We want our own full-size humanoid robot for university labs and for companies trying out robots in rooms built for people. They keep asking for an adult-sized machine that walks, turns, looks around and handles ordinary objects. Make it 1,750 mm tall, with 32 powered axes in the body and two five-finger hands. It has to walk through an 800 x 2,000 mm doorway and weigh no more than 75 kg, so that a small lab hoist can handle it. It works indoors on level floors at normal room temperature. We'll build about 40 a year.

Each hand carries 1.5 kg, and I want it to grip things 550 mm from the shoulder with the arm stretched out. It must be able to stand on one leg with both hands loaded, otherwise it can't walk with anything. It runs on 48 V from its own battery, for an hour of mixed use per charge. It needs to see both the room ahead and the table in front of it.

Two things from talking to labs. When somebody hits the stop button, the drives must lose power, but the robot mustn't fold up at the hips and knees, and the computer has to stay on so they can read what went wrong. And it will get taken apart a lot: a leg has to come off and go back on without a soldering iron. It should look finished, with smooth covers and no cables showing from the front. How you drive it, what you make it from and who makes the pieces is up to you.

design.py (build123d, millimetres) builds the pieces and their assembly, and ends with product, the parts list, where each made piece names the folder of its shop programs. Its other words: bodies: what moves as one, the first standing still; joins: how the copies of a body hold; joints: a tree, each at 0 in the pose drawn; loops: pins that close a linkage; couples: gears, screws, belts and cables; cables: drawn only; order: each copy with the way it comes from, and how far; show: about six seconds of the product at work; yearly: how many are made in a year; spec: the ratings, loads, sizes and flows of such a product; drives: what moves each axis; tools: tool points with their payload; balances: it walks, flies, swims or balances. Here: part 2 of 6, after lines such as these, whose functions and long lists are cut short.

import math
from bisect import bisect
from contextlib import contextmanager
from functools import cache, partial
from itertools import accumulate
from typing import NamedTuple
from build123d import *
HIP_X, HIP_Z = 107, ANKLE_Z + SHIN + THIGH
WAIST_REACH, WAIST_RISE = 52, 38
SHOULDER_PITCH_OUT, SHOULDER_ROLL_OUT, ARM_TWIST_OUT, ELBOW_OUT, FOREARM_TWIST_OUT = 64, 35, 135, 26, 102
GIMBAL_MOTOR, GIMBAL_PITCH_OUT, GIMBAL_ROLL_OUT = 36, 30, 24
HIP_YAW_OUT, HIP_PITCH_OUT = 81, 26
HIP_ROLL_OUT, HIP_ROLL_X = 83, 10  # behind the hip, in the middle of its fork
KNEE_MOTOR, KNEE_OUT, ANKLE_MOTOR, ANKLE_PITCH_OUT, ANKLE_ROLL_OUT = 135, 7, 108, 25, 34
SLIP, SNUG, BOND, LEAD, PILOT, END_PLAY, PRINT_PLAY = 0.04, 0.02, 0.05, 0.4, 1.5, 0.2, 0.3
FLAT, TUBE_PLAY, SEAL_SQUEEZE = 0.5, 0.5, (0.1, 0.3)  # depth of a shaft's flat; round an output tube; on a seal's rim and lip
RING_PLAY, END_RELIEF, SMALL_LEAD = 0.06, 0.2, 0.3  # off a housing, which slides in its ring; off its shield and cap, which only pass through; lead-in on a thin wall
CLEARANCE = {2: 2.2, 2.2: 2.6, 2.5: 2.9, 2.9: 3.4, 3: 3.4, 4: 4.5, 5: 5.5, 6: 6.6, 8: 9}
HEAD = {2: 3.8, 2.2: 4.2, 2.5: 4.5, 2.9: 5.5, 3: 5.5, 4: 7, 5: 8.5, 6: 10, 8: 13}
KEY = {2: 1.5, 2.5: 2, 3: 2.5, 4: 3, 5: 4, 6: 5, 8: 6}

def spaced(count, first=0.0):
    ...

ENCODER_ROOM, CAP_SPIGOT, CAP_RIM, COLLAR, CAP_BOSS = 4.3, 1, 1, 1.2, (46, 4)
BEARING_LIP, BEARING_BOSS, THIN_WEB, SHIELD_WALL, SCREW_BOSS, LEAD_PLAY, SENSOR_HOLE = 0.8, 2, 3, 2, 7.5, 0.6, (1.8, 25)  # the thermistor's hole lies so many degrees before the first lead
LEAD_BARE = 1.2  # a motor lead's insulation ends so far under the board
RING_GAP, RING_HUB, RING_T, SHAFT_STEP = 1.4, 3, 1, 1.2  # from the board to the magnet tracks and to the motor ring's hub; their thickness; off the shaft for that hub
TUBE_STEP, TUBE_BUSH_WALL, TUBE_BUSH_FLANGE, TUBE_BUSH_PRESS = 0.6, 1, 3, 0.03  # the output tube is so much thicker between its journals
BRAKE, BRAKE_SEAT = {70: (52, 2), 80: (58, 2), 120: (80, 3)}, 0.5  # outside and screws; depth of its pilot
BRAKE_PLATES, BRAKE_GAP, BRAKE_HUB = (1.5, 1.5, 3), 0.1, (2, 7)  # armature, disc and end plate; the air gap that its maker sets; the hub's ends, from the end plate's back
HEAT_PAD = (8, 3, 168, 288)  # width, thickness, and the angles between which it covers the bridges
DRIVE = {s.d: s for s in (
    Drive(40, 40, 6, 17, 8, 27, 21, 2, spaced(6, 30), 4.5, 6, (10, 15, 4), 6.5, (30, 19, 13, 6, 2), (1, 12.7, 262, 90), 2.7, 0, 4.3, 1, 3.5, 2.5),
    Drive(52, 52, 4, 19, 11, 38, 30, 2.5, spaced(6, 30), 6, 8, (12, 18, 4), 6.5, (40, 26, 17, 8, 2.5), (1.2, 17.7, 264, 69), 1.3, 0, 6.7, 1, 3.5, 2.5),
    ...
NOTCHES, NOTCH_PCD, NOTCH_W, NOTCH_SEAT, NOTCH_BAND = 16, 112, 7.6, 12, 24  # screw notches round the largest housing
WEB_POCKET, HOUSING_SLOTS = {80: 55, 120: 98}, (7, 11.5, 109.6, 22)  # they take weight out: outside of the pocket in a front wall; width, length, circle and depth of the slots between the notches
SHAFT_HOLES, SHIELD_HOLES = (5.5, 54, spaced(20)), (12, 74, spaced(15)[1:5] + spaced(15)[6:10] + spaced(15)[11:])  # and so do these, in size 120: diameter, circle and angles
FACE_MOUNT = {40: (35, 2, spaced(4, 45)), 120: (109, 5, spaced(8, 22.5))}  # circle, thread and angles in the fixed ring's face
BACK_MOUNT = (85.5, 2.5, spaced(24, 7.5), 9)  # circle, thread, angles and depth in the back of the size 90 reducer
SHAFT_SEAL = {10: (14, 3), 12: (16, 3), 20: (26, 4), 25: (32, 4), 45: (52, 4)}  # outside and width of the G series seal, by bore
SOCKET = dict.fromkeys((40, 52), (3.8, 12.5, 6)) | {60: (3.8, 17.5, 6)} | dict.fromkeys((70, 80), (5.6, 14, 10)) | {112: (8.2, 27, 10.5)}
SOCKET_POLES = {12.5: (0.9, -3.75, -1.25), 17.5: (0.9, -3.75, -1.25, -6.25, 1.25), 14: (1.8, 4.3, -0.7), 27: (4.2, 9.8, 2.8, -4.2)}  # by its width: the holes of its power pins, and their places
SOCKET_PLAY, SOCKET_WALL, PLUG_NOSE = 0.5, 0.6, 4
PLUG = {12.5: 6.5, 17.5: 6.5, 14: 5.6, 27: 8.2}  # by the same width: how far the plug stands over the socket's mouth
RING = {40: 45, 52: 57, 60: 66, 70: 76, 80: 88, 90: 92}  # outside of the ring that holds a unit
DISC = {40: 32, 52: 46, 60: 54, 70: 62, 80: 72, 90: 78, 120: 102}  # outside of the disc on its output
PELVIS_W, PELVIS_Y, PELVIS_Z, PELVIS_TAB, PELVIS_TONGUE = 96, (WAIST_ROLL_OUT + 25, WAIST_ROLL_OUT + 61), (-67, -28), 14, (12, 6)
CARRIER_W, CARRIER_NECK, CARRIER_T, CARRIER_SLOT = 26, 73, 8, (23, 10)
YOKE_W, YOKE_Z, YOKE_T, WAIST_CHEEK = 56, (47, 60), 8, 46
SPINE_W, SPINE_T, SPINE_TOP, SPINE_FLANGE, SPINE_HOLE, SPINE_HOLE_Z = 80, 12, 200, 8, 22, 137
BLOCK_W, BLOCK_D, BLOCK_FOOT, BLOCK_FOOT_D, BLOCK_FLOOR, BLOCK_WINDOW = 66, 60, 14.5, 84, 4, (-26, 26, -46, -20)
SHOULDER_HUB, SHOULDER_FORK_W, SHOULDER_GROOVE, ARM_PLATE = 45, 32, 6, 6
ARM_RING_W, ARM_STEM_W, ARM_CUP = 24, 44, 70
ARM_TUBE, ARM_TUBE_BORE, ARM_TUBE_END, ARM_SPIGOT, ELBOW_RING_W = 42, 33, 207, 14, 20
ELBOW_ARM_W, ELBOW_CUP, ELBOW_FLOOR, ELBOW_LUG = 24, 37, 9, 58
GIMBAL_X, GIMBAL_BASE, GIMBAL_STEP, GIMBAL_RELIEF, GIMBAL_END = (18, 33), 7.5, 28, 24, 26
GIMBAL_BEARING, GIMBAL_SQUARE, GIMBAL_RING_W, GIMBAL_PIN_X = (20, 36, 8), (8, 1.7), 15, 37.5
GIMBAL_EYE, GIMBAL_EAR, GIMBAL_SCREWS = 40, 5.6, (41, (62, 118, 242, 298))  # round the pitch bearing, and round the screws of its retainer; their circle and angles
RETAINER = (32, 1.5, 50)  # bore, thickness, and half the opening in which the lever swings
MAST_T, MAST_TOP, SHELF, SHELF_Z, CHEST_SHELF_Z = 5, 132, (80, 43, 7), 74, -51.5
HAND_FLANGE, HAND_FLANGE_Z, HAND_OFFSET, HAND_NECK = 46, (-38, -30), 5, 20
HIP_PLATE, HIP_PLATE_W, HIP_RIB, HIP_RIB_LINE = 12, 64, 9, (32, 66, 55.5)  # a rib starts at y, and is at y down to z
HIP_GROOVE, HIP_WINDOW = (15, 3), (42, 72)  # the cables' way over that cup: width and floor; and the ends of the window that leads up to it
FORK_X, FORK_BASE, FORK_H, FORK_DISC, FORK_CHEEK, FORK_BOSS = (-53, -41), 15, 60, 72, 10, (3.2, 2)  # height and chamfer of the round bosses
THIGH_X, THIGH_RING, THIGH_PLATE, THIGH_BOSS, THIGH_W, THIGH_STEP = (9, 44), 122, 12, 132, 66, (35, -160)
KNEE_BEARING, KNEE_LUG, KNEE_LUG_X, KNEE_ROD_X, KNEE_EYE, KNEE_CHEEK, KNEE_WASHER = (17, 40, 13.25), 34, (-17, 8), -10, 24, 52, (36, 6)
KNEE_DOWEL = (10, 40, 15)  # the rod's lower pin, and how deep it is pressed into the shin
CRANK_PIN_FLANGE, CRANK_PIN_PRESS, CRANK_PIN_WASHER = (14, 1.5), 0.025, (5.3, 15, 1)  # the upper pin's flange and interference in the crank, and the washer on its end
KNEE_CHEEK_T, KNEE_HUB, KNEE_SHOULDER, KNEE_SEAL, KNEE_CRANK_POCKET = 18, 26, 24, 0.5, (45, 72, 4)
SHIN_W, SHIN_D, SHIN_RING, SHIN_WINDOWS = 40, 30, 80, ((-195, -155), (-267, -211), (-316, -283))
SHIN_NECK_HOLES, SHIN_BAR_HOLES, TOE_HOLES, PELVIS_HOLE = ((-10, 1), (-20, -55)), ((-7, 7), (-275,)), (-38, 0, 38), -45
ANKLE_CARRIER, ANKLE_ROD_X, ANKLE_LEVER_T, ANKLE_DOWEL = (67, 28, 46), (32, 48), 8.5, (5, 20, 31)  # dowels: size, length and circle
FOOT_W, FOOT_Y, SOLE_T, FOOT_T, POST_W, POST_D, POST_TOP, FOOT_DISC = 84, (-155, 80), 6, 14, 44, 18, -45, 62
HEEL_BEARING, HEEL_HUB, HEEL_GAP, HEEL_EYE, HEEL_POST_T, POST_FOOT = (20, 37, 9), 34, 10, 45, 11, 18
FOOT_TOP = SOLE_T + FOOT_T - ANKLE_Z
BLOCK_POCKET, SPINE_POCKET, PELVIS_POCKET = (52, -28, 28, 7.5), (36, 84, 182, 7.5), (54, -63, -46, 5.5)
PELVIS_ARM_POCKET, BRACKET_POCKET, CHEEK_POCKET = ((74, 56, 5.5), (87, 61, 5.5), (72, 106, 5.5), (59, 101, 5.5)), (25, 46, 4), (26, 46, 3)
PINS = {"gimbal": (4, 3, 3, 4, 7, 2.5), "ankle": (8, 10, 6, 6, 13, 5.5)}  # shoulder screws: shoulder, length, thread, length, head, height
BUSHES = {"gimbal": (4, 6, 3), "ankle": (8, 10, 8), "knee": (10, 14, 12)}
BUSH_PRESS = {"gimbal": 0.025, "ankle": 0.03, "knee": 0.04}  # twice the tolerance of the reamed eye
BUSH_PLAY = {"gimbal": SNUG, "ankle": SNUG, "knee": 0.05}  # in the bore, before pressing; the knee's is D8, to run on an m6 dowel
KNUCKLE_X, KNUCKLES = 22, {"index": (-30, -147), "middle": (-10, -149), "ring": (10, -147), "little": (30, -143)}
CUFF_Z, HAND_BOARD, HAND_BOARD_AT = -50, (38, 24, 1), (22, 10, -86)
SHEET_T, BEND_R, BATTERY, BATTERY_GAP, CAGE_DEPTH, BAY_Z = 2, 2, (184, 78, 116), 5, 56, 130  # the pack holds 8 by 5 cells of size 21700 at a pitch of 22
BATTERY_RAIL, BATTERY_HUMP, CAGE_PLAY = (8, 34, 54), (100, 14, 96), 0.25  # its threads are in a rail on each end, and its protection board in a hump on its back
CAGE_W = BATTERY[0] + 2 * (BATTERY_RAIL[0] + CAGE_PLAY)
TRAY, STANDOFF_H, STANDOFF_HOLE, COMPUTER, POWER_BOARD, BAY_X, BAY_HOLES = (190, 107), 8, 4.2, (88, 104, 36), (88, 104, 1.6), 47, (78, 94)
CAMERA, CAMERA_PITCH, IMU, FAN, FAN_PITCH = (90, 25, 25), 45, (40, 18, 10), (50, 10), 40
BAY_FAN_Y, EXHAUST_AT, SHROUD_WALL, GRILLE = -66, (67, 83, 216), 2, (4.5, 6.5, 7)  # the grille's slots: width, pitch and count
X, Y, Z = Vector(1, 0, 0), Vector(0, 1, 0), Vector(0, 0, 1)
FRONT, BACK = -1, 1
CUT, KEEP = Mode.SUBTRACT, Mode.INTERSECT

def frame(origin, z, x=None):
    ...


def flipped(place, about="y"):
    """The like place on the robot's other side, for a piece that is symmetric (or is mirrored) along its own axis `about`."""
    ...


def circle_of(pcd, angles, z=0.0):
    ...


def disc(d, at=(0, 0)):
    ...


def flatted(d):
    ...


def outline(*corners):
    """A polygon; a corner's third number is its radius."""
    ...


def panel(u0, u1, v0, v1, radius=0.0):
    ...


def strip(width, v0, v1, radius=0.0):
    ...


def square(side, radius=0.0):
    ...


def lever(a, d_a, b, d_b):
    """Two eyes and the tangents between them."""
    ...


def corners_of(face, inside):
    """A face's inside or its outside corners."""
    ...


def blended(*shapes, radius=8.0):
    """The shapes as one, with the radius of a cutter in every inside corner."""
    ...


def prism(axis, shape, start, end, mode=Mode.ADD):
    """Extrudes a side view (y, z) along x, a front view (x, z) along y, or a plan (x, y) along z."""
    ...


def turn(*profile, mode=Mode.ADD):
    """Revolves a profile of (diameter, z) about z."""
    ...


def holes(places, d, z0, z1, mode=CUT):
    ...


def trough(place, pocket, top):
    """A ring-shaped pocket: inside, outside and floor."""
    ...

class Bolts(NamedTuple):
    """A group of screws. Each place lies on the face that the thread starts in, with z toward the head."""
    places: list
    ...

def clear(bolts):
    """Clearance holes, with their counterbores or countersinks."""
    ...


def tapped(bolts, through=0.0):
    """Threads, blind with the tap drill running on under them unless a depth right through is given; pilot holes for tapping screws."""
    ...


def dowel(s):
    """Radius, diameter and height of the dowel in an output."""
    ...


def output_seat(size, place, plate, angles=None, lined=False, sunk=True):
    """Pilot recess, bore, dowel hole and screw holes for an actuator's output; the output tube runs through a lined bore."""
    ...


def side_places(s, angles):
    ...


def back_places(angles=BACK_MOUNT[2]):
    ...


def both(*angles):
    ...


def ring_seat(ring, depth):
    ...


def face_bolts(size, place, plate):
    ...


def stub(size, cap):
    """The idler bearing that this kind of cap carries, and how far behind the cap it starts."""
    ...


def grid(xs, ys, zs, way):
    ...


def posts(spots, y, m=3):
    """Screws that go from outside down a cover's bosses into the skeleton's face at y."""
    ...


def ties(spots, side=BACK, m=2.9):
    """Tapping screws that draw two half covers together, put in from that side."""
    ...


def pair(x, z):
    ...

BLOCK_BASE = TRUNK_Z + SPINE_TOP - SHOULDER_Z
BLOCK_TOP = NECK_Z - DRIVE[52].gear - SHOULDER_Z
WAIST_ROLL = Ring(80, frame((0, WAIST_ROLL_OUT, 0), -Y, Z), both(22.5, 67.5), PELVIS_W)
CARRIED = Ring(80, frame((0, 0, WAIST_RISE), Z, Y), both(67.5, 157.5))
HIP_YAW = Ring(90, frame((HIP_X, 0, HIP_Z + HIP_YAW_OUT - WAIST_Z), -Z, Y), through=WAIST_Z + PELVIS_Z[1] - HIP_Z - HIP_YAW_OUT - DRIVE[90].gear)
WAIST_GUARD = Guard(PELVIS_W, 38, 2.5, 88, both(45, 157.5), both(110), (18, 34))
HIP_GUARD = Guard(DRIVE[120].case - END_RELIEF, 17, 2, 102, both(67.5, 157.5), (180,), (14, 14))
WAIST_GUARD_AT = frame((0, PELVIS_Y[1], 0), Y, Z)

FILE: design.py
END_ON = frame((0, -GIMBAL_ROLL_OUT, 0), -Y, Z)
BRACKET_ON = frame((0, 0, HIP_YAW_OUT), -Z, -Y)
FORK_ON = frame((HIP_ROLL_X, HIP_ROLL_OUT, 0), -Y, -X)
CARRIER_SCREWS, SLOTTED_SCREWS, KNEE_SCREWS = both(22.5, 45, 135, 157.5), (0, *both(22.5, 45, 135)), DRIVE[120].holes[1:-1]

WAIST_CHEEK_X = WAIST_RISE - DRIVE[80].length - 1
SHOULDER_CHEEK_Y = DRIVE[70].length + 1 - SHOULDER_ROLL_OUT
ELBOW_CHEEK_X = ELBOW_OUT - DRIVE[60].length - 1
HIP_CHEEK_X = DRIVE[120].length + 1 - HIP_PITCH_OUT
HEEL_POST_Y = DRIVE[60].length + HEEL_GAP - ANKLE_ROLL_OUT
POST_T = 7
KNEE_CHEEK_X = KNEE_ROD_X - BUSHES["knee"][2] - END_PLAY - KNEE_CHEEK_T
KNEE_DOWEL_X = KNEE_ROD_X + KNEE_DOWEL[2] - KNEE_DOWEL[1]
CRANK_PIN_SEAT, CRANK_PIN_OUT = KNEE_OUT - KNEE_ROD_X - CRANK_PIN_FLANGE[1] - END_PLAY, BUSHES["knee"][2] + END_PLAY

PELVIS_BOLTS = Bolts(grid([PELVIS_W / 2], (PELVIS_Y[0] + 15, PELVIS_Y[1] - 7), (PELVIS_Z[0] + 6.5, PELVIS_Z[1] - 6.5), X), 6, PELVIS_TAB)
WAIST_CHEEK_BOLTS = Bolts(grid([WAIST_CHEEK_X], (-10, 0, 10), [sum(YOKE_Z) / 2], -X), 4, 3.8, sink=YOKE_T - 3.8)
SPINE_BOLTS = Bolts(grid((-28, 28), (-20, 20), [YOKE_Z[1]], Z), 5, SPINE_FLANGE)
BLOCK_BOLTS = Bolts(grid((-22, 22), (-36, 36), [BLOCK_BASE], Z), 5, BLOCK_FOOT)
COLLAR_BOLTS = Bolts(grid((-26, 26), (-24, 24), [BLOCK_TOP], Z), 3, 3)
SHOULDER_CHEEK_BOLTS = Bolts(grid([-56], [SHOULDER_CHEEK_Y], (-9, 9), Y), 4, ARM_PLATE - 0.1, "flat", 0.1)
TUBE_BOLTS = Bolts([Rot(0, 0, a) * frame((ARM_TUBE_BORE / 2, 0, ARM_PLATE + ARM_SPIGOT / 2), X) for a in spaced(4, 45)], 3, (ARM_TUBE - ARM_TUBE_BORE) / 2 - 0.3, "flat", 0.3)
ELBOW_CHEEK_BOLTS = Bolts(grid([ELBOW_CHEEK_X], (-7, 7), [-ELBOW_CUP - ELBOW_FLOOR / 2], -X), 3, 2.8, sink=ARM_PLATE - 2.8)
RETAINER_BOLTS = Bolts(circle_of(*GIMBAL_SCREWS), 2, RETAINER[1], bite=2)
LEVER_BOLT = Bolts([frame((GIMBAL_PIN_X - 1.5, 0, 0), X)], 3, 1.5)
SHELF_BOLTS = Bolts(grid((-10, 10), [0], [0], -Y), 2.5, 25, sink=SHELF[1] - 25)
CAMERA_AT = Pos(0, CAMERA[1] / 2 - SHELF[1], SHELF[2] / 2)
CAMERA_BOLTS = Bolts(grid((-CAMERA_PITCH / 2, CAMERA_PITCH / 2), [0], [0], -Z), 3, SHELF[2]).moved(CAMERA_AT)
HEAD_SHELF = Pos(0, -GIMBAL_ROLL_OUT - MAST_T, SHELF_Z)
CHEST_SHELF = Pos(0, -BLOCK_FOOT_D / 2, CHEST_SHELF_Z) * Rot(0, 180, 0)
CUFF_BOLTS = Bolts(grid([6], (-17, 17), [HAND_FLANGE_Z[0]], Z), 2.9, 6, "tapping", 2, 3)
PALM_HEEL_BOLTS = Bolts(grid([-3], (-8.5, 8.5), [CUFF_Z], Z), 2.9, 15, "tapping", 5, 3)  # right through the cuff into the heel of the palm
PALM_BOLTS = Bolts([frame((KNUCKLE_X, y, z), X) for y, z in ((-20, -124), (20, -124), (-14, -94), (24, -67))], 2.2, 4, "tapping", 8, 2)  # from the back, where the thumb is not in the way
HUB_BOLTS = Bolts(circle_of(51, spaced(8, 22.5), -FORK_X[1] - HIP_PITCH_OUT), 6, 5.5, sink=6.5)
HIP_CHEEK_BOLTS = Bolts(grid([HIP_CHEEK_X], [HIP_ROLL_OUT - 7], (-21, 0, 21), X), 6, 4, sink=FORK_CHEEK - 4)
KNEE_BOLT = Bolts([frame((KNEE_CHEEK_X + 0.5, 0, 0), -X)], 8, KNEE_WASHER[1] + 0.4, "flat", 0.1)
CRANK_PIN_BOLT = Bolts([Pos(0, 0, CRANK_PIN_OUT)], 5, CRANK_PIN_WASHER[2], bite=1.2)
TRUNNION_AT = frame((ANKLE_CARRIER[0] / 2 - 1, 0, 0), X, Y)
TRUNNION_BOLTS = Bolts(grid((-8, 8), (-13, 13), [0], Z), 3, 7.5, sink=9)
ANKLE_DOWELS = circle_of(ANKLE_DOWEL[2], (90, 270))
TOE_POST_BOLTS = Bolts(grid((-13, 13), [POST_D / 2 - ANKLE_ROLL_OUT - POST_T], [FOOT_TOP], -Z), 6, 7, sink=FOOT_T - 7)
HEEL_POST_BOLTS = Bolts(grid((-13, 13), [HEEL_POST_Y + HEEL_POST_T - POST_D / 2], [FOOT_TOP], -Z), 6, 7, sink=FOOT_T - 7)
CAGE_BOLTS = Bolts(grid((-25, 25), [SPINE_T / 2], (SPINE_HOLE_Z - 40, SPINE_HOLE_Z + 40), Y), 4, SHEET_T)
TRAY_BOLTS = Bolts(grid((-25, 25), [-SPINE_T / 2], (SPINE_HOLE_Z - 20, SPINE_HOLE_Z, SPINE_HOLE_Z + 20), -Y), 3, SHEET_T)
BATTERY_BOLTS = Bolts([p for way in (1, -1) for p in grid([way * (CAGE_W / 2 - CAGE_PLAY)], [sum(BATTERY_RAIL[1:]) / 2], (BAY_Z - 32, BAY_Z + 32), X * way)], 4, SHEET_T + CAGE_PLAY, bite=1.4)
COMPUTER_BOLTS, BOARD_BOLTS = (Bolts(grid((x - BAY_HOLES[0] / 2, x + BAY_HOLES[0] / 2), [-SPINE_T / 2 - STANDOFF_H], (BAY_Z - BAY_HOLES[1] / 2, BAY_Z + BAY_HOLES[1] / 2), -Y), 3, POWER_BOARD[2], bite=1.4) for x in (-BAY_X, BAY_X))
IMU_AT = frame((0, -YOKE_W / 2, sum(YOKE_Z) / 2), -Y)
IMU_BOLTS = Bolts(grid((-16, 16), [0], [0], Z), 3, 3).moved(IMU_AT)
# Air comes in at the open waist. Two fans blow it on the computer's fins and the power board, and two shrouded ones push it out high in the back
FANS = {FRONT: {"computer fan": frame((-BAY_X, BAY_FAN_Y, BAY_Z), Y), "board fan": frame((BAY_X, BAY_FAN_Y, BAY_Z), Y)},
        BACK: {"left exhaust fan": frame(EXHAUST_AT, -Y), "right exhaust fan": flipped(frame(EXHAUST_AT, -Y))}}
FAN_BOLTS = {side: Bolts([fan * p for fan in fans.values() for p in circle_of(FAN_PITCH * math.sqrt(2), spaced(4, 45))], 2.9, FAN[1], "tapping", bite=2) for side, fans in FANS.items()}

COUPLER_AT = Pos(76, 84, PELVIS_Z[1]) * Rot(0, 0, 20)
LARGE_CLIPS = {"pelvis": [frame((PELVIS_W / 2 + PELVIS_TAB / 2, PELVIS_Y[1] - 14, PELVIS_Z[1]), Z)], "hip bracket": [frame((0, 100, HIP_YAW_OUT - HIP_PLATE + HIP_GROOVE[1]), Z)],
               "hip fork": [frame((45, HIP_ROLL_OUT - FORK_BASE, -21), -Y, Z)]}
CLIPS = {"thigh": grid([THIGH_X[0]], [21], (-260, -350), -X), "shin": grid([0], [SHIN_D / 2], (-203, -275), Y), "forearm": grid([GIMBAL_X[0]], [6], [-FOREARM_TWIST_OUT - 95], -X)}

FACE_BOLTS = Bolts([frame((x, -GIMBAL_ROLL_OUT - MAST_T, z), Y) for x, z in (*pair(10, 44), (0, 122))], 2.9, MAST_T + PILOT, "tapping", bite=2)
HEAD_TIES = ties(pair(66, 40) + pair(69, 138))
CHEST_POSTS, BACK_POSTS = (posts(pair(20, 249), side * BLOCK_D / 2) for side in (FRONT, BACK))
LOW_POSTS = posts(pair(14, YOKE_Z[1] + SPINE_FLANGE / 2), YOKE_W / 2)
TRUNK_TIES = ties(pair(80, -28) + pair(112, 68) + pair(129, 190))
SHOULDER_POSTS = {FRONT: posts(pair(10, -51) + pair(10, -65), -ARM_RING_W / 2, 2.5), BACK: posts(pair(14, -58), ARM_RING_W / 2, 2.5)}
ARM_POSTS, ARM_TIES = posts([(0, -168), (0, -192)], ARM_TUBE / 2, 2.5), ties([(-28, -160), (30, -160)], m=2.2)
ELBOW_POSTS = {side: Bolts([frame((ELBOW_OUT + ARM_PLATE, 6 * side, -41), X)] + [frame((0, RING[52] / 2, -41), Y)] * (side == BACK), 2.5, 2, sink=20) for side in (FRONT, BACK)}
ELBOW_TIES = ties(pair(33.5, -64), m=2.2)
FOREARM_POSTS, FOREARM_TIES = posts([(26, -190), (26, -205)], GIMBAL_END / 2, 2.5), ties([(-23, -168), (-20, -204), (8, -204)], m=2.2)
THIGH_POSTS = posts([(26, -232), (26, -300)], THIGH_W / 2)
THIGH_TIES = (ties([(-49, -95), (75, -217)], FRONT), ties([(-32, -300), (58, -312)]))
KNEE_POSTS = posts([(24, 4), (24, 23)], -THIGH_W / 2)
SHIN_POSTS = {FRONT: posts([(-13, -203), (8, -203)], -SHIN_D / 2, 2.5), BACK: posts(pair(12, -203) + pair(12, -275), SHIN_D / 2, 2.5)}
SHOE_BOLTS = Bolts(grid((-33, 33), (-70, 42), [FOOT_TOP], -Z), 2.9, 6, "tapping", FOOT_T - 6, 2)


# ================================================================ actuator
def gear_bolts(size):
    """The screws between reducer and housing, in the housing's frame."""
    s = DRIVE[size]
    if size == 120:
        return Bolts([p * Rot(180, 0, 0) for p in circle_of(NOTCH_PCD, spaced(NOTCHES, 180 / NOTCHES))], 4, NOTCH_SEAT, sink=s.housing, bite=2)
    m, angles = {40: (2, spaced(4)), 52: (2, spaced(4)), 60: (2, spaced(8)), 70: (2.5, spaced(8)), 80: (2.5, spaced(8, -7.5) + spaced(8, 7.5))}[s.case]
    return Bolts(circle_of(s.case - 2 * m - 1, angles), m, 10 - 1.6 * m, sink=s.gear)


def cap_bolts(size):
    """The screws through cap and shield, from the housing's rear face."""
    s = DRIVE[size]
    m, angles = {60: (2, spaced(6, 30)), 120: (2.5, spaced(4, 45))}.get(size, (2, spaced(3, 60)))
    return Bolts([p * Rot(180, 0, 0) for p in circle_of(s.case - 2 * m - 2, angles)], m, s.shield + s.cap - 0.1, "flat", 0.1, 1.4)


def board_place(s):
    """The driver board's underside, in the shield's frame."""
    return Pos(0, 0, -s.ledge) * Rot(180, 0, 0)


def board_bolts(size):
    """The screws that hold the driver board on the shield's ledge, in the board's frame."""
    s = DRIVE[size]
    return Bolts(circle_of(s.board_seat - 2 * CAP_RIM - HEAD[2] - 2 * END_PLAY, spaced(3 if s.brake else 2, 20)), 2, s.board)


def brake_bolts(size):
    """The screws through the brake's magnet, in the shield's frame."""
    s, (outside, m) = DRIVE[size], BRAKE[size]
    return Bolts([p * Rot(180, 0, 0) for p in circle_of(outside - 2 * m - 0.5, spaced(3), -s.floor)], m, s.brake - sum(BRAKE_PLATES), bite=1)


def lead_angles(s):
    """Where the motor's leads meet the driver board. The board lies face down, so the stator and the shield have them the other way round."""
    *_, first, spread = s.leads
    return [first - spread * k for k in range(3)]


def lead_places(s):
    return circle_of(2 * s.leads[1], [-angle for angle in lead_angles(s)])


def gear_pilot(s):
    return s.case - 14


def make_housing(size):
    s = DRIVE[size]
    stator, rear, (_, race, width) = s.motor[0], -s.housing, s.bearing
    body, mouth, boss = s.case - RING_PLAY, -s.web - s.front_nest, race + 2 * BEARING_BOSS
    outside = [(s.d - RING_PLAY, 0), (s.d - RING_PLAY, -NOTCH_BAND), (body, -NOTCH_BAND)] if size == 120 else [(body, 0)]
    with BuildPart() as housing:
        turn((race - 2, -PILOT), (gear_pilot(s), -PILOT), (gear_pilot(s), -LEAD), (gear_pilot(s) + 2 * LEAD, 0), *outside, (body, rear + LEAD), (body - 2 * LEAD, rear),
             (stator + 2 * LEAD, rear), (stator, rear + LEAD), (stator, s.stack_top), (stator - 2, s.stack_top), (stator - 2, mouth),
             (race + 2 * LEAD, mouth), (race + SNUG, mouth + LEAD), (race + SNUG, mouth + width), (race - 2, mouth + width))
        tapped(cap_bolts(size).moved(Pos(0, 0, rear)))
        if size in WEB_POCKET:
            trough(Pos(), (boss, WEB_POCKET[size], -PILOT - THIN_WEB), mouth)
        if size == 120:
            wide, long, pcd, deep = HOUSING_SLOTS
            with BuildSketch():
                with PolarLocations(pcd / 2, NOTCHES):
                    SlotOverall(long, wide, rotation=90)
            extrude(amount=-deep, mode=CUT)
            holes(gear_bolts(size).places, CLEARANCE[4], 0, NOTCH_SEAT)
            with BuildPart(mode=Mode.PRIVATE) as notch:
                prism("z", lever((0, 0), NOTCH_W, (NOTCH_W, 0), NOTCH_W), rear, -NOTCH_SEAT)
            with PolarLocations(NOTCH_PCD / 2, NOTCHES, 180 / NOTCHES):
                add(notch.part, mode=CUT)
        else:
            tapped(gear_bolts(size))
            tapped(Bolts(side_places(s, spaced(8, 22.5)), s.side_m, 0, bite=1.9).moved(Pos(0, 0, s.gear)))
    return housing.part


def bossed_room(d, screws, radius):
    """Plan of the room within a thin round wall that has a boss for each screw."""
    with BuildSketch() as room:
        Circle(d / 2)
        with Locations(*[tuple(p.position)[:2] for p in screws]):
            Circle(SCREW_BOSS / 2, mode=CUT)
        fillet(corners_of(room.face(), inside=False), radius)
    return room.sketch


def make_shield(size):
    """Carries the rear bearing, the brake and the driver board. Each motor lead has a hole of its own, in line with its pad on the board."""
    s, (sensor, before) = DRIVE[size], SENSOR_HOLE
    stator, (_, race, width), body = s.motor[0], s.bearing, s.case - END_RELIEF
    mouth, stop = PILOT + min(s.rear_nest, s.motor[4] - 0.5), PILOT + s.rear_nest - width
    boss = [(race + 2 * BEARING_BOSS, mouth), (race + 2 * BEARING_BOSS, PILOT)] if s.rear_nest else []
    floor = [(stator - 2, -s.floor - BRAKE_SEAT), (BRAKE[size][0], -s.floor - BRAKE_SEAT), (BRAKE[size][0], -s.floor)] if s.brake else [(stator - 2, -s.floor)]
    with BuildPart() as shield:
        turn((race + 2 * LEAD, mouth), *boss, (stator - SLIP - 2 * LEAD, PILOT), (stator - SLIP, PILOT - LEAD), (stator - SLIP, 0), (body - 2 * LEAD, 0), (body, -LEAD), (body, -s.shield),
             (s.board_seat + 2 * SMALL_LEAD, -s.shield), (s.board_seat, SMALL_LEAD - s.shield), (s.board_seat, -s.ledge), (stator - 2, -s.ledge), *floor,
             (race - 2, -s.floor), (race - 2, stop), (race + SNUG, stop), (race + SNUG, mouth - LEAD))
        if s.brake:
            prism("z", bossed_room(s.case - 2 * SHIELD_WALL, cap_bolts(size).places + board_bolts(size).moved(board_place(s)).places, 3.2), -s.ledge, -s.floor - BRAKE_SEAT, CUT)
            tapped(brake_bolts(size), s.floor + PILOT)
        holes(cap_bolts(size).places, CLEARANCE[cap_bolts(size).m], 0, s.ledge)
        tapped(board_bolts(size).moved(board_place(s)))
        if size == 120:
            d, *pattern = SHIELD_HOLES
            holes(circle_of(*pattern), d, -s.ledge, PILOT)
        holes(lead_places(s), s.leads[0] + LEAD_PLAY, -s.ledge, PILOT)
        holes([Rot(0, 0, -before) * lead_places(s)[0]], sensor, -s.ledge, PILOT)
    return shield.part


def socket_outline(case, play, radius):
    deep, wide, _ = SOCKET[case]
    return strip(deep + 2 * play, -wide / 2 - play, wide / 2 + play, radius)

def make_cap(size, kind="Cap"):
    """Closes the shield over the board, takes its heat, and holds the bush of the output tube; a trunnion carries an idler bearing."""
    s, bossed = DRIVE[size], (size, kind) == (120, "Cap")
    ((journal, _, width), gap), body, bore = stub(size, kind), s.case - END_RELIEF, s.tube + 2 * TUBE_BUSH_WALL
    start, end, spigot, room = -s.cap - gap, -s.cap - gap - width - bossed * CAP_BOSS[1], s.board_seat - SLIP, s.board_seat - 2 * CAP_RIM
    hub = [(HEEL_HUB, -s.cap), (HEEL_HUB, start + 1)] if kind == "Heel cap" else [(CAP_BOSS[0], -s.cap), (CAP_BOSS[0], end + 1), (CAP_BOSS[0] - 2, end)] if bossed else []
    trunnion = [(journal + 2.4, start + 1), (journal + 2.4, start), (journal - SNUG, start), (journal - SNUG, end + LEAD), (journal - SNUG - 2 * LEAD, end)] if journal else []
    behind_bush = [(s.tube + 1, end), (s.tube + 1, -s.cap)] if hub or trunnion else []
    with BuildPart() as cap:
        turn((room, CAP_SPIGOT - END_PLAY / 2), (spigot, CAP_SPIGOT - END_PLAY / 2), (spigot, 0), (body, 0), (body, SMALL_LEAD - s.cap), (body - 2 * SMALL_LEAD, -s.cap), *hub, *trunnion,
             *behind_bush, (bore, -s.cap), (bore, s.cap_floor - END_PLAY), (bore + 2 * END_PLAY, s.cap_floor), (room, s.cap_floor))
        clear(cap_bolts(size).moved(Pos(0, 0, s.shield)))
        prism("z", Pos(s.socket, 0) * socket_outline(s.case, SOCKET_PLAY, 1.6), -s.cap, s.cap_floor, CUT)
        if bossed:
            tapped(HIP_GUARD.bolts.moved(Pos(0, 0, -s.cap) * Rot(180, 0, 0)), s.cap + s.cap_floor)
    return cap.part


def make_tube_bush(size):
    """Pressed into the cap from inside, and greased. Its bore allows for the press."""
    s = DRIVE[size]
    bore, outside, flange, end = s.tube + BOND, s.tube + 2 * TUBE_BUSH_WALL + TUBE_BUSH_PRESS, s.tube + TUBE_BUSH_FLANGE, END_PLAY - s.cap - s.cap_floor
    with BuildPart() as bush:
        turn((bore, TUBE_BUSH_WALL - SMALL_LEAD), (bore + 2 * SMALL_LEAD, TUBE_BUSH_WALL), (flange, TUBE_BUSH_WALL), (flange, 0), (outside, 0), (outside, end), (bore, end))
    return bush.part


def make_heat_pad(size):
    """Soft, heat-conducting sheet between the bridges and the cap."""
    (width, thick, start, end), radius = HEAT_PAD, DRIVE[size].socket
    with BuildPart() as pad:
        with BuildSketch():
            with BuildLine(mode=Mode.PRIVATE):
                middle = CenterArc((0, 0), radius, start, end - start)
            SlotArc(middle, width)
        extrude(amount=thick, dir=Z)
    return pad.part


def make_rotor_shaft(size):
    s = DRIVE[size]
    journal, hub, bore, shoulder = s.bearing[0] - SNUG, s.motor[2] - BOND, s.tube + 1, s.bearing[0] + (2.4 if size > 40 else 1.6)
    nose, tail, step = s.wave, RING_HUB - s.housing - s.ledge, s.bearing[0] - SHAFT_STEP - SNUG
    front, rear = -s.web - s.front_nest, PILOT + s.rear_nest - s.housing + END_PLAY  # it is held against the front bearing while the compound cures
    with BuildPart() as shaft:
        turn((bore, nose), (journal - 2 * LEAD, nose), (journal, nose - LEAD), (journal, front), (shoulder, front), (shoulder, front - 0.6), (hub + 2, front - 0.6),
             (hub + 2, s.stack_top), (hub, s.stack_top), (hub, rear + 0.6), (shoulder, rear + 0.6), (shoulder, rear), (journal, rear),
             (journal, tail + RING_T), (step, tail + RING_T), (step, tail + SMALL_LEAD), (step - 2 * SMALL_LEAD, tail), (bore, tail))
        prism("z", panel(s.flat, hub, -hub, hub), nose - s.wave_width, nose, CUT)  # drives the wave generator
        if s.brake:
            prism("z", panel(s.flat, hub, -hub, hub), tail, tail + s.brake_flat, CUT)  # and the brake's hub, which stops on the flat's end
        if size == 120:
            d, *pattern = SHAFT_HOLES
            holes(circle_of(*pattern), d, front, rear)
    return shaft.part


def make_output_tube(size, front, length):
    """Turns the output's encoder ring, and lines the cable's way from the cap right through the link. One journal sits in the output, the other runs in the cap's bush."""
    s = DRIVE[size]
    journal, body, rear = s.tube - SNUG, s.tube + TUBE_STEP, front - length
    flange, ring = SHAFT_SEAL[s.bearing[0]][1] - s.face, RING_GAP + RING_T - s.gear - s.housing - s.ledge
    with BuildPart() as tube:
        turn((s.bore, front - SMALL_LEAD), (s.bore + 2 * SMALL_LEAD, front), (journal - 2 * SMALL_LEAD, front), (journal, front - SMALL_LEAD), (journal, flange), (body, flange),
             (body, ring), (journal, ring), (journal, rear + SMALL_LEAD), (journal - 2 * SMALL_LEAD, rear), (s.bore + 2 * SMALL_LEAD, rear), (s.bore, rear + SMALL_LEAD))
    return tube.part


def make_driver_board(size):
    s, screws = DRIVE[size], cap_bolts(size)
    notch = CLEARANCE[screws.m] + 2 * END_PLAY
    with BuildPart() as board:
        prism("z", disc(s.board_seat - END_PLAY), 0, s.board)
        prism("z", disc(s.tube + 1.5), 0, s.board, CUT)
        clear(board_bolts(size))
        pin, *poles = SOCKET_POLES[SOCKET[s.case][1]]
        holes([Pos(s.socket, y, 0) for y in poles], pin, 0, s.board)
        for x, y, _ in (place.position for place in screws.places):
            prism("z", lever((x, y), notch, (2 * x, 2 * y), notch), 0, s.board, CUT)
    return board.part


def plug_nose(case):
    """One bevelled corner is the key."""
    x, y = (side / 2 - SOCKET_WALL for side in SOCKET[case][:2])
    return outline((-x, -y), (x, -y), (x, y - x), (0, y), (-x, y))


def make_socket(case):
    """Stands on the driver board and looks through the cap. In size 40 its pins are clipped to 1 under the board, where the motor's encoder ring passes"""
    high = SOCKET[case][2]
    with BuildPart() as socket:
        prism("z", socket_outline(case, 0, 0.5), 0, high)
        prism("z", plug_nose(case), high - PLUG_NOSE, high, CUT)
    return socket.part


def make_plug(case):
    """The large ones are angled, and their cores leave sideways. An EH housing stands 2.1 out of its socket; its single cores bend over in the rest of the height, and are drawn as part of it"""
    deep, wide, high = SOCKET[case]
    with BuildPart() as plug:
        prism("x", outline((-wide / 2, high), (wide / 2, high), (wide / 2, high + PLUG[wide], 2), (-wide / 2, high + PLUG[wide], 2)), -deep / 2, deep / 2)
        prism("z", plug_nose(case), high - PLUG_NOSE + END_PLAY, high)
    return plug.part


def make_sleeve(inside, outside, z0, z1):
    with BuildPart() as sleeve:
        turn((inside, z0), (outside, z0), (outside, z1), (inside, z1))
    return sleeve.part


def raceway(s):
    """Height and half diagonal of the crossed rollers."""
    return -(s.nose + 2 + s.gear - 3) / 2, 1.2 if s.d < 120 else 3


def make_flexspline(size):
    """The reducer's fixed part: the hat-shaped flexspline on the outer ring of the crossed roller bearing."""
    s = DRIVE[size]
    teeth, gap, (z, roller) = 2.54 * s.spline, s.out + 0.1, raceway(s)
    body = s.d - SLIP
    brim = [(body, 2 - s.gear), (s.d + 2 * COLLAR, 2 - s.gear), (s.d + 2 * COLLAR, -s.gear)] if s.d == s.case else [(body, -s.gear)]
    with BuildPart() as hat:
        turn((s.out + 2, -s.nose), (body - 2 * LEAD, -s.nose), (body, -s.nose - LEAD), (body, z + LEAD), (body - 2 * LEAD, z), (body, z - LEAD), *brim,
             (gear_pilot(s) - SLIP, -s.gear), (gear_pilot(s) - SLIP, LEAD - PILOT - s.gear), (teeth - 1.2, LEAD - PILOT - s.gear), (teeth - 1.2, -s.face - 0.5), (teeth - 0.1, -s.face - 0.5),
             (teeth - 0.1, 0.5 - s.gear), (gap, 0.5 - s.gear), (gap, z - roller), (gap + 2 * roller, z), (gap, z + roller), (gap, -s.nose - 2), (s.out + 2, -s.nose - 2))
        (tapped if size == 120 else clear)(gear_bolts(size).moved(Pos(0, 0, -s.gear)))
        if size in FACE_MOUNT:
            holes(face_bolts(size, Pos(), 0).places, FACE_MOUNT[size][1], 0, -2.4 * FACE_MOUNT[size][1])
        if size == 90:
            holes(back_places(), BACK_MOUNT[1], 0, -BACK_MOUNT[3])
        if size == 120:
            holes([Rot(0, 0, a) * frame((body / 2, 0, z + 4), X) for a in both(85, 95)], 3, -1.5, 1)  # plugs of the rollers' filling holes
    return hat.part


def make_circular_spline(size):
    """The reducer's output: the rigid ring, the bearing's inner ring with its rollers, and the flange with its dowel."""
    s = DRIVE[size]
    teeth, out, (z, roller), (radius, d, high) = 2.54 * s.spline, s.out - SLIP, raceway(s), dowel(s)
    seal, width = SHAFT_SEAL[s.bearing[0]]
    with BuildPart() as ring:
        turn((s.tube, 0), (out - 2 * LEAD, 0), (out, -LEAD), (out, z + roller), (out + 2 * roller, z), (out, z - roller), (out, 2 - s.gear), (teeth, 2 - s.gear), (teeth, -s.face),
             (seal, -s.face), (seal, width - s.face), (s.tube, width - s.face))
        holes(circle_of(s.pcd, s.holes), s.m, 0, 1 - s.face)
        holes([Pos(radius, 0, 0)], d, 0, high, Mode.ADD)
    return ring.part


def make_wave_generator(size):
    """Its sleeve runs in the shaft seal. It is shut in between the end of the shaft's flat and the output flange."""
    s = DRIVE[size]
    rim, top, journal = 2.54 * s.spline - 1.3, s.wave, s.bearing[0]
    low, race, end = top - s.wave_width, rim - 0.2 * s.spline, s.gear - s.face + SHAFT_SEAL[journal][1] - END_PLAY
    with BuildPart() as plug:  # the oval plug and its thin ball bearing are drawn as one round
        turn((s.tube + 1, end), (journal, end), (journal, top + COLLAR), (journal + 3, top + COLLAR), (journal + 3, top), (race - 2, top), (race - 2, top - 1.5), (race, top - 1.5), (race, top),
             (rim, top), (rim, low), (s.tube + 1, low))
        prism("z", flatted(journal), low, top + END_PLAY, CUT)
    return plug.part


def make_shaft_seal(size):
    """Sits in the output flange and keeps the reducer's grease out of the hollow shaft."""
    s = DRIVE[size]
    (outside, width), journal = SHAFT_SEAL[s.bearing[0]], s.bearing[0]
    rim, lip = outside + SEAL_SQUEEZE[0], journal - SEAL_SQUEEZE[1]
    with BuildPart() as seal:
        turn((rim, -s.face), (rim, width - s.face), (journal + 1, width - s.face), (lip, 0.6 - s.face), (lip, -s.face))
    return seal.part


def make_seal(size):
    s = DRIVE[size]
    rim, lip = s.out + 2 + SEAL_SQUEEZE[0], s.out - SLIP - SEAL_SQUEEZE[1]
    with BuildPart() as seal:
        turn((rim, -s.nose - 0.2), (rim, -s.nose - 2), (s.out + 0.8, -s.nose - 2), (lip, -s.nose - 0.8), (lip, -s.nose - 0.2))
    return seal.part


def make_stator(size):
    s = DRIVE[size]
    (outside, inside, _, stack, coil), top = s.motor, s.stack_top
    with BuildPart() as stator:
        turn((inside, top), (outside - BOND, top), (outside - BOND, top - stack), (inside, top - stack))
        turn((inside + 1.5, top + coil, 1), (outside - 3, top + coil, 1), (outside - 3, top - stack - coil, 1), (inside + 1.5, top - stack - coil, 1))  # end windings
        holes(lead_places(s), s.leads[0], top - stack, LEAD_BARE - s.housing - s.ledge, Mode.ADD)  # its leads, up to the bare ends that are soldered into the board
    return stator.part


def make_rotor(size):
    s = DRIVE[size]
    return make_sleeve(s.motor[2], s.motor[1] - 1, s.stack_top, s.stack_top - s.motor[3])


def brake_disc_size(size):
    outside, m = BRAKE[size]
    return outside - 2 * HEAD[m] - 2.4


def make_brake_magnet(size):
    """Coil, springs, armature and end plate come as one, with the air gap set by its own spacers. It is drawn released, and solid"""
    s, (outside, m), (armature, lining, plate), bolts = DRIVE[size], BRAKE[size], BRAKE_PLATES, brake_bolts(size)
    bore, rim, back, room, ring = s.bearing[1], outside - BOND, -s.floor - s.brake, brake_disc_size(size) + 0.6, s.motor_ring[1] + 1
    with BuildPart() as magnet:
        turn((bore, -s.floor), (rim - 2 * END_PLAY, -s.floor), (rim, -s.floor - END_PLAY), (rim, back), (ring, back), (ring, ENCODER_ROOM - s.ledge), (bore, ENCODER_ROOM - s.ledge),
             (bore, back + plate), (room, back + plate), (room, back + plate + lining), (bore, back + plate + lining))
        clear(bolts)
        for x, y, _ in (place.position for place in bolts.places):  # the plates are cut away round the screw heads
            prism("z", lever((x, y), HEAD[m] + 0.3, (2 * x, 2 * y), HEAD[m] + 0.3), back, back + plate + lining + armature, CUT)
    return magnet.part


def brake_square(size, play=0.0):
    side = DRIVE[size].bearing[0] + 3
    return square(side + play, 3 * side / 8)


def make_brake_disc(size):
    """Floats on the square hub, so that the shaft's end play does not reach the air gap."""
    s, (_, lining, plate) = DRIVE[size], BRAKE_PLATES
    low = plate - s.floor - s.brake
    with BuildPart() as friction:
        prism("z", disc(brake_disc_size(size)), low + BRAKE_GAP / 2, low + lining - BRAKE_GAP / 2)
        prism("z", brake_square(size, BRAKE_GAP), low, low + lining, CUT)
    return friction.part


def make_brake_hub(size):
    s = DRIVE[size]
    ends = [z - s.floor - s.brake for z in BRAKE_HUB]
    with BuildPart() as hub:
        prism("z", brake_square(size), *ends)
        prism("z", flatted(s.bearing[0]), *ends, CUT)
    return hub.part


def make_motor_encoder_ring(size):
    """A dished hub on the shaft's step, which holds its track well outside the output's."""
    s = DRIVE[size]
    (inside, outside), bore = s.motor_ring, s.bearing[0] - SHAFT_STEP
    with BuildPart() as ring:
        turn((bore, RING_HUB), (inside, RING_HUB), (inside, RING_GAP), (outside, RING_GAP), (outside, RING_HUB + RING_T), (bore, RING_HUB + RING_T))
    return ring.part


def make_output_encoder_ring(size):
    s = DRIVE[size]
    return make_sleeve(s.tube, s.output_ring, RING_GAP, RING_GAP + RING_T)


# ================================================================ standard parts
def make_outer_ring(bore, outside, width):
    with BuildPart() as ring:
        inside = bore + 0.36 * (outside - bore)
        turn((inside, 0.2), (outside - 2.2, 0.2), (outside - 2.2, 0), (outside - 0.6, 0), (outside, 0.3), (outside, width - 0.3), (outside - 0.6, width), (outside - 2.2, width), (outside - 2.2, width - 0.2), (inside, width - 0.2))
    return ring.part


def make_inner_ring(bore, outside, width):
    with BuildPart() as ring:
        land = bore + 0.36 * (outside - bore) - 0.1
        turn((bore, 0.3), (bore + 0.6, 0), (land, 0), (land, width), (bore + 0.6, width), (bore, width - 0.3))
    return ring.part


def hex_socket(across, top, depth):
    with BuildSketch(Plane.XY.offset(top)) as key:
        RegularPolygon(across / 2, 6, major_radius=False)
    extrude(key.sketch, -depth, mode=CUT)


def make_screw(kind, m, length):
    with BuildPart() as screw:
        tip = [(0, -length), (0.2 * m, -length), (m, 0.8 * m - length)] if kind == "tapping" else [(0, -length), (0.76 * m, -length), (m, 0.12 * m - length)]
        if kind == "cap":
            turn(*tip, (m, 0), (HEAD[m], 0), (HEAD[m], m), (0, m))
            hex_socket(KEY[m], m, 0.55 * m)
        elif kind == "flat":
            turn(*tip, (m, -0.62 * m), (2.24 * m, 0), (0, 0))
            hex_socket(0.65 * m, 0, 0.44 * m)
        else:
            turn(*tip, (m, 0), (HEAD[m], 0), (HEAD[m], 0.48 * m), (0.66 * HEAD[m], 0.83 * m), (0, 0.83 * m))
            for angle in (0, 90):
                with Locations((0, 0, 0.83 * m)):
                    Box(m, 0.22 * m, 0.9 * m, rotation=(0, 0, angle), mode=CUT)
    return screw.part


def make_shoulder_screw(kind):
    d, length, m, thread, head, high = PINS[kind]
    top = length + END_PLAY
    with BuildPart() as screw:
        turn((0, -thread), (0.76 * m, -thread), (m, 0.12 * m - thread), (m, 0), (d - SNUG, 0), (d - SNUG, top), (head, top), (head, top + high - LEAD), (head - 2 * LEAD, top + high), (0, top + high))
        hex_socket(d / 2, top + high, 0.7 * high)
    return screw.part


def make_bush(kind):
    bore, outside, length = BUSHES[kind]
    return make_sleeve(bore + BUSH_PLAY[kind], outside + BUSH_PRESS[kind], END_PLAY / 2, END_PLAY / 2 + length)


def make_dowel(d, length, over=SNUG / 2):
    """A parallel pin, so much over its hole."""
    with BuildPart() as pin:
        turn((0, -length), (0.85 * d, -length), (d + over, d / 8 - length), (d + over, -d / 12), (0.9 * d, 0), (0, 0))
    return pin.part


TAPER_ROLLER_BEARING_BORE = 17  # bore
TAPER_ROLLER_BEARING_OD = 40  # outside diameter
TAPER_ROLLER_BEARING_T = 13.25  # width in all, back to back
TAPER_ROLLER_BEARING_B = 12  # width of the inner ring
TAPER_ROLLER_BEARING_CW = 11  # width of the outer ring
TAPER_ROLLER_BEARING_RI = 1  # inner ring: corner radius at the back, smallest
TAPER_ROLLER_BEARING_RO = 1.0  # outer ring: corner radius at the back, smallest
TAPER_ROLLER_BEARING_ROLLER = 5.4  # roller diameter, middle
TAPER_ROLLER_BEARING_N = 14  # rollers
TAPER_ROLLER_BEARING_ANGLE = 13.134  # outer raceway from the axis
TAPER_ROLLER_BEARING_LEAN = 11.054  # roller axis from the shaft's axis
TAPER_ROLLER_BEARING_APEX = -66.056  # height where the cones meet
TAPER_ROLLER_BEARING_S = 74.325  # from there to the roller's middle


def make_taper_roller_bearing_outer_ring():
    slope = math.tan(math.radians(TAPER_ROLLER_BEARING_ANGLE))
    with BuildPart() as ring:
        Cylinder(TAPER_ROLLER_BEARING_OD / 2, TAPER_ROLLER_BEARING_CW, align=(Align.CENTER, Align.CENTER, Align.MIN))
        fillet(ring.edges().filter_by(GeomType.CIRCLE).sort_by(Axis.Z)[0], TAPER_ROLLER_BEARING_RO)
        Cone(0.04 - TAPER_ROLLER_BEARING_APEX * slope, 0.04 + (TAPER_ROLLER_BEARING_CW - TAPER_ROLLER_BEARING_APEX) * slope, TAPER_ROLLER_BEARING_CW, align=(Align.CENTER, Align.CENTER, Align.MIN), mode=Mode.SUBTRACT)
    return ring.part


def make_taper_roller_bearing_inner_ring():
    half = math.radians(TAPER_ROLLER_BEARING_ANGLE - TAPER_ROLLER_BEARING_LEAN)  # the roller's own taper
    slope = math.tan(math.radians(TAPER_ROLLER_BEARING_LEAN) - half)
    long = 0.68 * TAPER_ROLLER_BEARING_B
    low, high = TAPER_ROLLER_BEARING_T - 0.87 * TAPER_ROLLER_BEARING_B, TAPER_ROLLER_BEARING_T - 0.19 * TAPER_ROLLER_BEARING_B  # the raceway lies between two ribs
    r_low, r_high = (low - TAPER_ROLLER_BEARING_APEX) * slope + 0.05, (high - TAPER_ROLLER_BEARING_APEX) * slope + 0.05
    cage = (TAPER_ROLLER_BEARING_BORE + TAPER_ROLLER_BEARING_OD) / 4 + 0.2 * TAPER_ROLLER_BEARING_ROLLER
    flare = 0.41 * TAPER_ROLLER_BEARING_B * math.tan(math.radians(TAPER_ROLLER_BEARING_LEAN))
    with BuildPart() as ring:
        with Locations((0, 0, (low + high) / 2)):
            Cone(cage - flare, cage + flare, 0.82 * TAPER_ROLLER_BEARING_B)
            Cone(cage - flare - 0.12 * TAPER_ROLLER_BEARING_ROLLER, cage + flare - 0.12 * TAPER_ROLLER_BEARING_ROLLER, 0.82 * TAPER_ROLLER_BEARING_B, mode=Mode.SUBTRACT)
        with Locations(*[Rot(0, 0, 360 * k / TAPER_ROLLER_BEARING_N) * Pos(0, 0, TAPER_ROLLER_BEARING_APEX) * Rot(0, TAPER_ROLLER_BEARING_LEAN, 0) * Pos(0, 0, TAPER_ROLLER_BEARING_S) for k in range(TAPER_ROLLER_BEARING_N)]):
            Cone((TAPER_ROLLER_BEARING_S - long / 2) * math.tan(half), (TAPER_ROLLER_BEARING_S + long / 2) * math.tan(half), long)
        with BuildSketch(Plane.XZ):
            Polygon((TAPER_ROLLER_BEARING_BORE / 2, TAPER_ROLLER_BEARING_T - TAPER_ROLLER_BEARING_B), (r_low + 0.12 * TAPER_ROLLER_BEARING_ROLLER, TAPER_ROLLER_BEARING_T - TAPER_ROLLER_BEARING_B), (r_low + 0.12 * TAPER_ROLLER_BEARING_ROLLER, low), (r_low, low), (r_high, high),
                    (r_high + 0.35 * TAPER_ROLLER_BEARING_ROLLER, high), (r_high + 0.35 * TAPER_ROLLER_BEARING_ROLLER, TAPER_ROLLER_BEARING_T), (TAPER_ROLLER_BEARING_BORE / 2, TAPER_ROLLER_BEARING_T), align=None)
        revolve(axis=Axis.Z)
        fillet(ring.edges().filter_by(GeomType.CIRCLE).group_by(Axis.Z)[-1].sort_by(SortBy.RADIUS)[0], TAPER_ROLLER_BEARING_RI)
    return ring.part


PANEL_PUSH_BUTTON_BARREL = 16  # barrel thread, major diameter
PANEL_PUSH_BUTTON_HEAD = 18  # head diameter
PANEL_PUSH_BUTTON_HEAD_H = 2  # head height
PANEL_PUSH_BUTTON_BUTTON = 12  # button diameter
PANEL_PUSH_BUTTON_RAISE = 0.3  # how far the button stands above the head
PANEL_PUSH_BUTTON_TRAVEL = 2.5  # button travel
PANEL_PUSH_BUTTON_THREAD_L = 15  # threaded length behind the panel's front
PANEL_PUSH_BUTTON_DEPTH = 26  # depth behind the panel's front, without the tabs
PANEL_PUSH_BUTTON_TABS = [[-4.0, 0], [0, 0], [4.0, 0]]  # tabs' places, x and y
PANEL_PUSH_BUTTON_TAB_L = 7  # tab length
PANEL_PUSH_BUTTON_NUT = 18  # nut across flats
PANEL_PUSH_BUTTON_PANEL = 2  # panel thickness for which the nut is drawn
PANEL_PUSH_BUTTON_RING = []  # diameter of the light ring, on lit sizes


def make_panel_push_button_body():
    with BuildPart() as body:
        with Locations((0, 0, PANEL_PUSH_BUTTON_HEAD_H / 2)):
            Cylinder(PANEL_PUSH_BUTTON_HEAD / 2, PANEL_PUSH_BUTTON_HEAD_H)
        chamfer(body.edges().sort_by(Axis.Z)[-1], 0.8)
        with Locations((0, 0, -PANEL_PUSH_BUTTON_THREAD_L / 2)):
            Cylinder(PANEL_PUSH_BUTTON_BARREL / 2, PANEL_PUSH_BUTTON_THREAD_L)
        with Locations((0, 0, -PANEL_PUSH_BUTTON_DEPTH / 2)):
            Cylinder(PANEL_PUSH_BUTTON_BARREL / 2 - 1, PANEL_PUSH_BUTTON_DEPTH)  # plastic switch block
        with Locations(*[(x, y, -PANEL_PUSH_BUTTON_DEPTH - PANEL_PUSH_BUTTON_TAB_L / 2) for x, y in PANEL_PUSH_BUTTON_TABS]):
            Box(0.5, 2.2 if PANEL_PUSH_BUTTON_BARREL < 14 else 2.8, PANEL_PUSH_BUTTON_TAB_L)
        with Locations(*[Location((x, y, -PANEL_PUSH_BUTTON_DEPTH - PANEL_PUSH_BUTTON_TAB_L + 2), (0, 90, 0)) for x, y in PANEL_PUSH_BUTTON_TABS]):
            Cylinder(0.6, 1, mode=Mode.SUBTRACT)
        for ring in PANEL_PUSH_BUTTON_RING:  # light ring round the button
            with Locations((0, 0, PANEL_PUSH_BUTTON_HEAD_H)):
                Cylinder(ring / 2, 0.5, mode=Mode.SUBTRACT)
        with Locations((0, 0, PANEL_PUSH_BUTTON_HEAD_H - 2.6 - PANEL_PUSH_BUTTON_TRAVEL)):
            Cylinder(PANEL_PUSH_BUTTON_BUTTON / 2 + 0.1, 9, align=(Align.CENTER, Align.CENTER, Align.MIN), mode=Mode.SUBTRACT)
    return body.part


def make_panel_push_button_button():
    with BuildPart() as button:
        with Locations((0, 0, PANEL_PUSH_BUTTON_HEAD_H - 2.5)):
            Cylinder(PANEL_PUSH_BUTTON_BUTTON / 2, 2.5 + PANEL_PUSH_BUTTON_RAISE, align=(Align.CENTER, Align.CENTER, Align.MIN))
        fillet(button.edges().sort_by(Axis.Z)[-1], 0.25)
    return button.part


def make_panel_push_button_nut():
    with BuildPart() as nut:
        with BuildSketch(Plane.XY.offset(-PANEL_PUSH_BUTTON_PANEL)):
            RegularPolygon(PANEL_PUSH_BUTTON_NUT / 2, 6, major_radius=False)
            Circle(PANEL_PUSH_BUTTON_BARREL / 2 + 0.04, mode=Mode.SUBTRACT)
        extrude(amount=-3)
    return nut.part

# ================================================================ pelvis, waist and trunk
def make_pelvis_centre():
    bottom, middle, (tongue, deep) = PELVIS_Z[0], sum(PELVIS_Z) / 2, PELVIS_TONGUE
    with BuildPart() as centre:
        prism("y", blended(disc(PELVIS_W), strip(PELVIS_W, bottom, 0)), *PELVIS_Y)
        ring_seat(WAIST_ROLL, PELVIS_Y[1] - PELVIS_Y[0])
        for way in (1, -1):
            prism("y", outline((way * 5, bottom + 5, 3.5), (way * 30, bottom + 5, 3.5), (way * 30, bottom + 26, 3.5), (way * 5, bottom + 18, 3.5)), PELVIS_Y[0], PELVIS_Y[0] + 10, CUT)
            prism("x", panel(*PELVIS_Y, middle - tongue / 2, middle + tongue / 2), way * (PELVIS_W / 2 - deep), way * PELVIS_W, CUT)  # groove for the arm's tongue
        prism("y", strip(*PELVIS_POCKET), PELVIS_Y[0] + 14, PELVIS_Y[1], CUT)
        tapped(PELVIS_BOLTS)
        tapped(PELVIS_BOLTS._replace(places=[flipped(p) for p in PELVIS_BOLTS.places]))
        tapped(WAIST_GUARD.bolts.moved(WAIST_GUARD_AT))
        holes([frame((0, PELVIS_Y[0], PELVIS_HOLE), Y)], 3.5, 0, 5)
    return centre.part


@cache
def make_pelvis_arm():
    inner, outer, ring_z = PELVIS_W / 2, PELVIS_W / 2 + PELVIS_TAB, HIP_YAW.place.position.Z + DRIVE[90].gear
    (front, back), middle, (tongue, deep) = PELVIS_Y, sum(PELVIS_Z) / 2, PELVIS_TONGUE
    web = outline((inner, back), (inner, front - 12, 12), (HIP_X - 39, 56, 30), (HIP_X - 44, 10), (HIP_X + 32, 31), (HIP_X - 16, 70, 30),
                  (outer + 13, front + 3, 8), (outer, front + 3), (outer, back))  # it spreads over a third of the ring
    with BuildPart() as arm:
        prism("z", blended(disc(RING[90], (HIP_X, 0)), web, radius=6), *PELVIS_Z)
        prism("z", blended(panel(inner, outer, front - 8, back), panel(inner - deep + END_PLAY, outer, front, back), radius=5.5), middle - (tongue - SLIP) / 2, middle + (tongue - SLIP) / 2)  # takes the leg's torque
        prism("z", disc(RING[90] + 14, (HIP_X, 0)), PELVIS_Z[0], ring_z, CUT)  # the reducer hangs under the ring
        ring_seat(HIP_YAW, PELVIS_Z[1] - ring_z)
        prism("z", outline(*PELVIS_ARM_POCKET), PELVIS_Z[0], PELVIS_Z[1] - 4, CUT)
        clear(PELVIS_BOLTS)
    return arm.part


def make_waist_carrier(reach):
    """Holds one waist actuator across the output of the one before it."""
    long = reach > WAIST_REACH
    with BuildPart() as carrier:
        prism("z", blended(disc(RING[80]), strip(CARRIER_NECK, 0, reach + PILOT), radius=10.5), -CARRIER_W / 2, CARRIER_W / 2)
        prism("y", blended(disc(DISC[80]), strip(CARRIER_NECK, -CARRIER_W / 2, CARRIER_W / 2), radius=3.2), reach - CARRIER_T, reach + PILOT)
        output_seat(80, frame((0, reach, 0), -Y, Z), CARRIER_T, CARRIER_SCREWS if long else SLOTTED_SCREWS, lined=long, sunk=not long)
        ring_seat(CARRIED, CARRIER_W)
        if long:  # the cables' way is a window or a slot
            prism("z", strip(CARRIER_NECK - 16, RING[80] / 2 + 1, reach - CARRIER_T, 8), -CARRIER_W / 2, CARRIER_W / 2, CUT)
        else:
            prism("y", lever((0, 0), CARRIER_SLOT[0], (0, -DISC[80]), CARRIER_SLOT[0]), reach - CARRIER_SLOT[1], reach + PILOT, CUT)
    return carrier.part
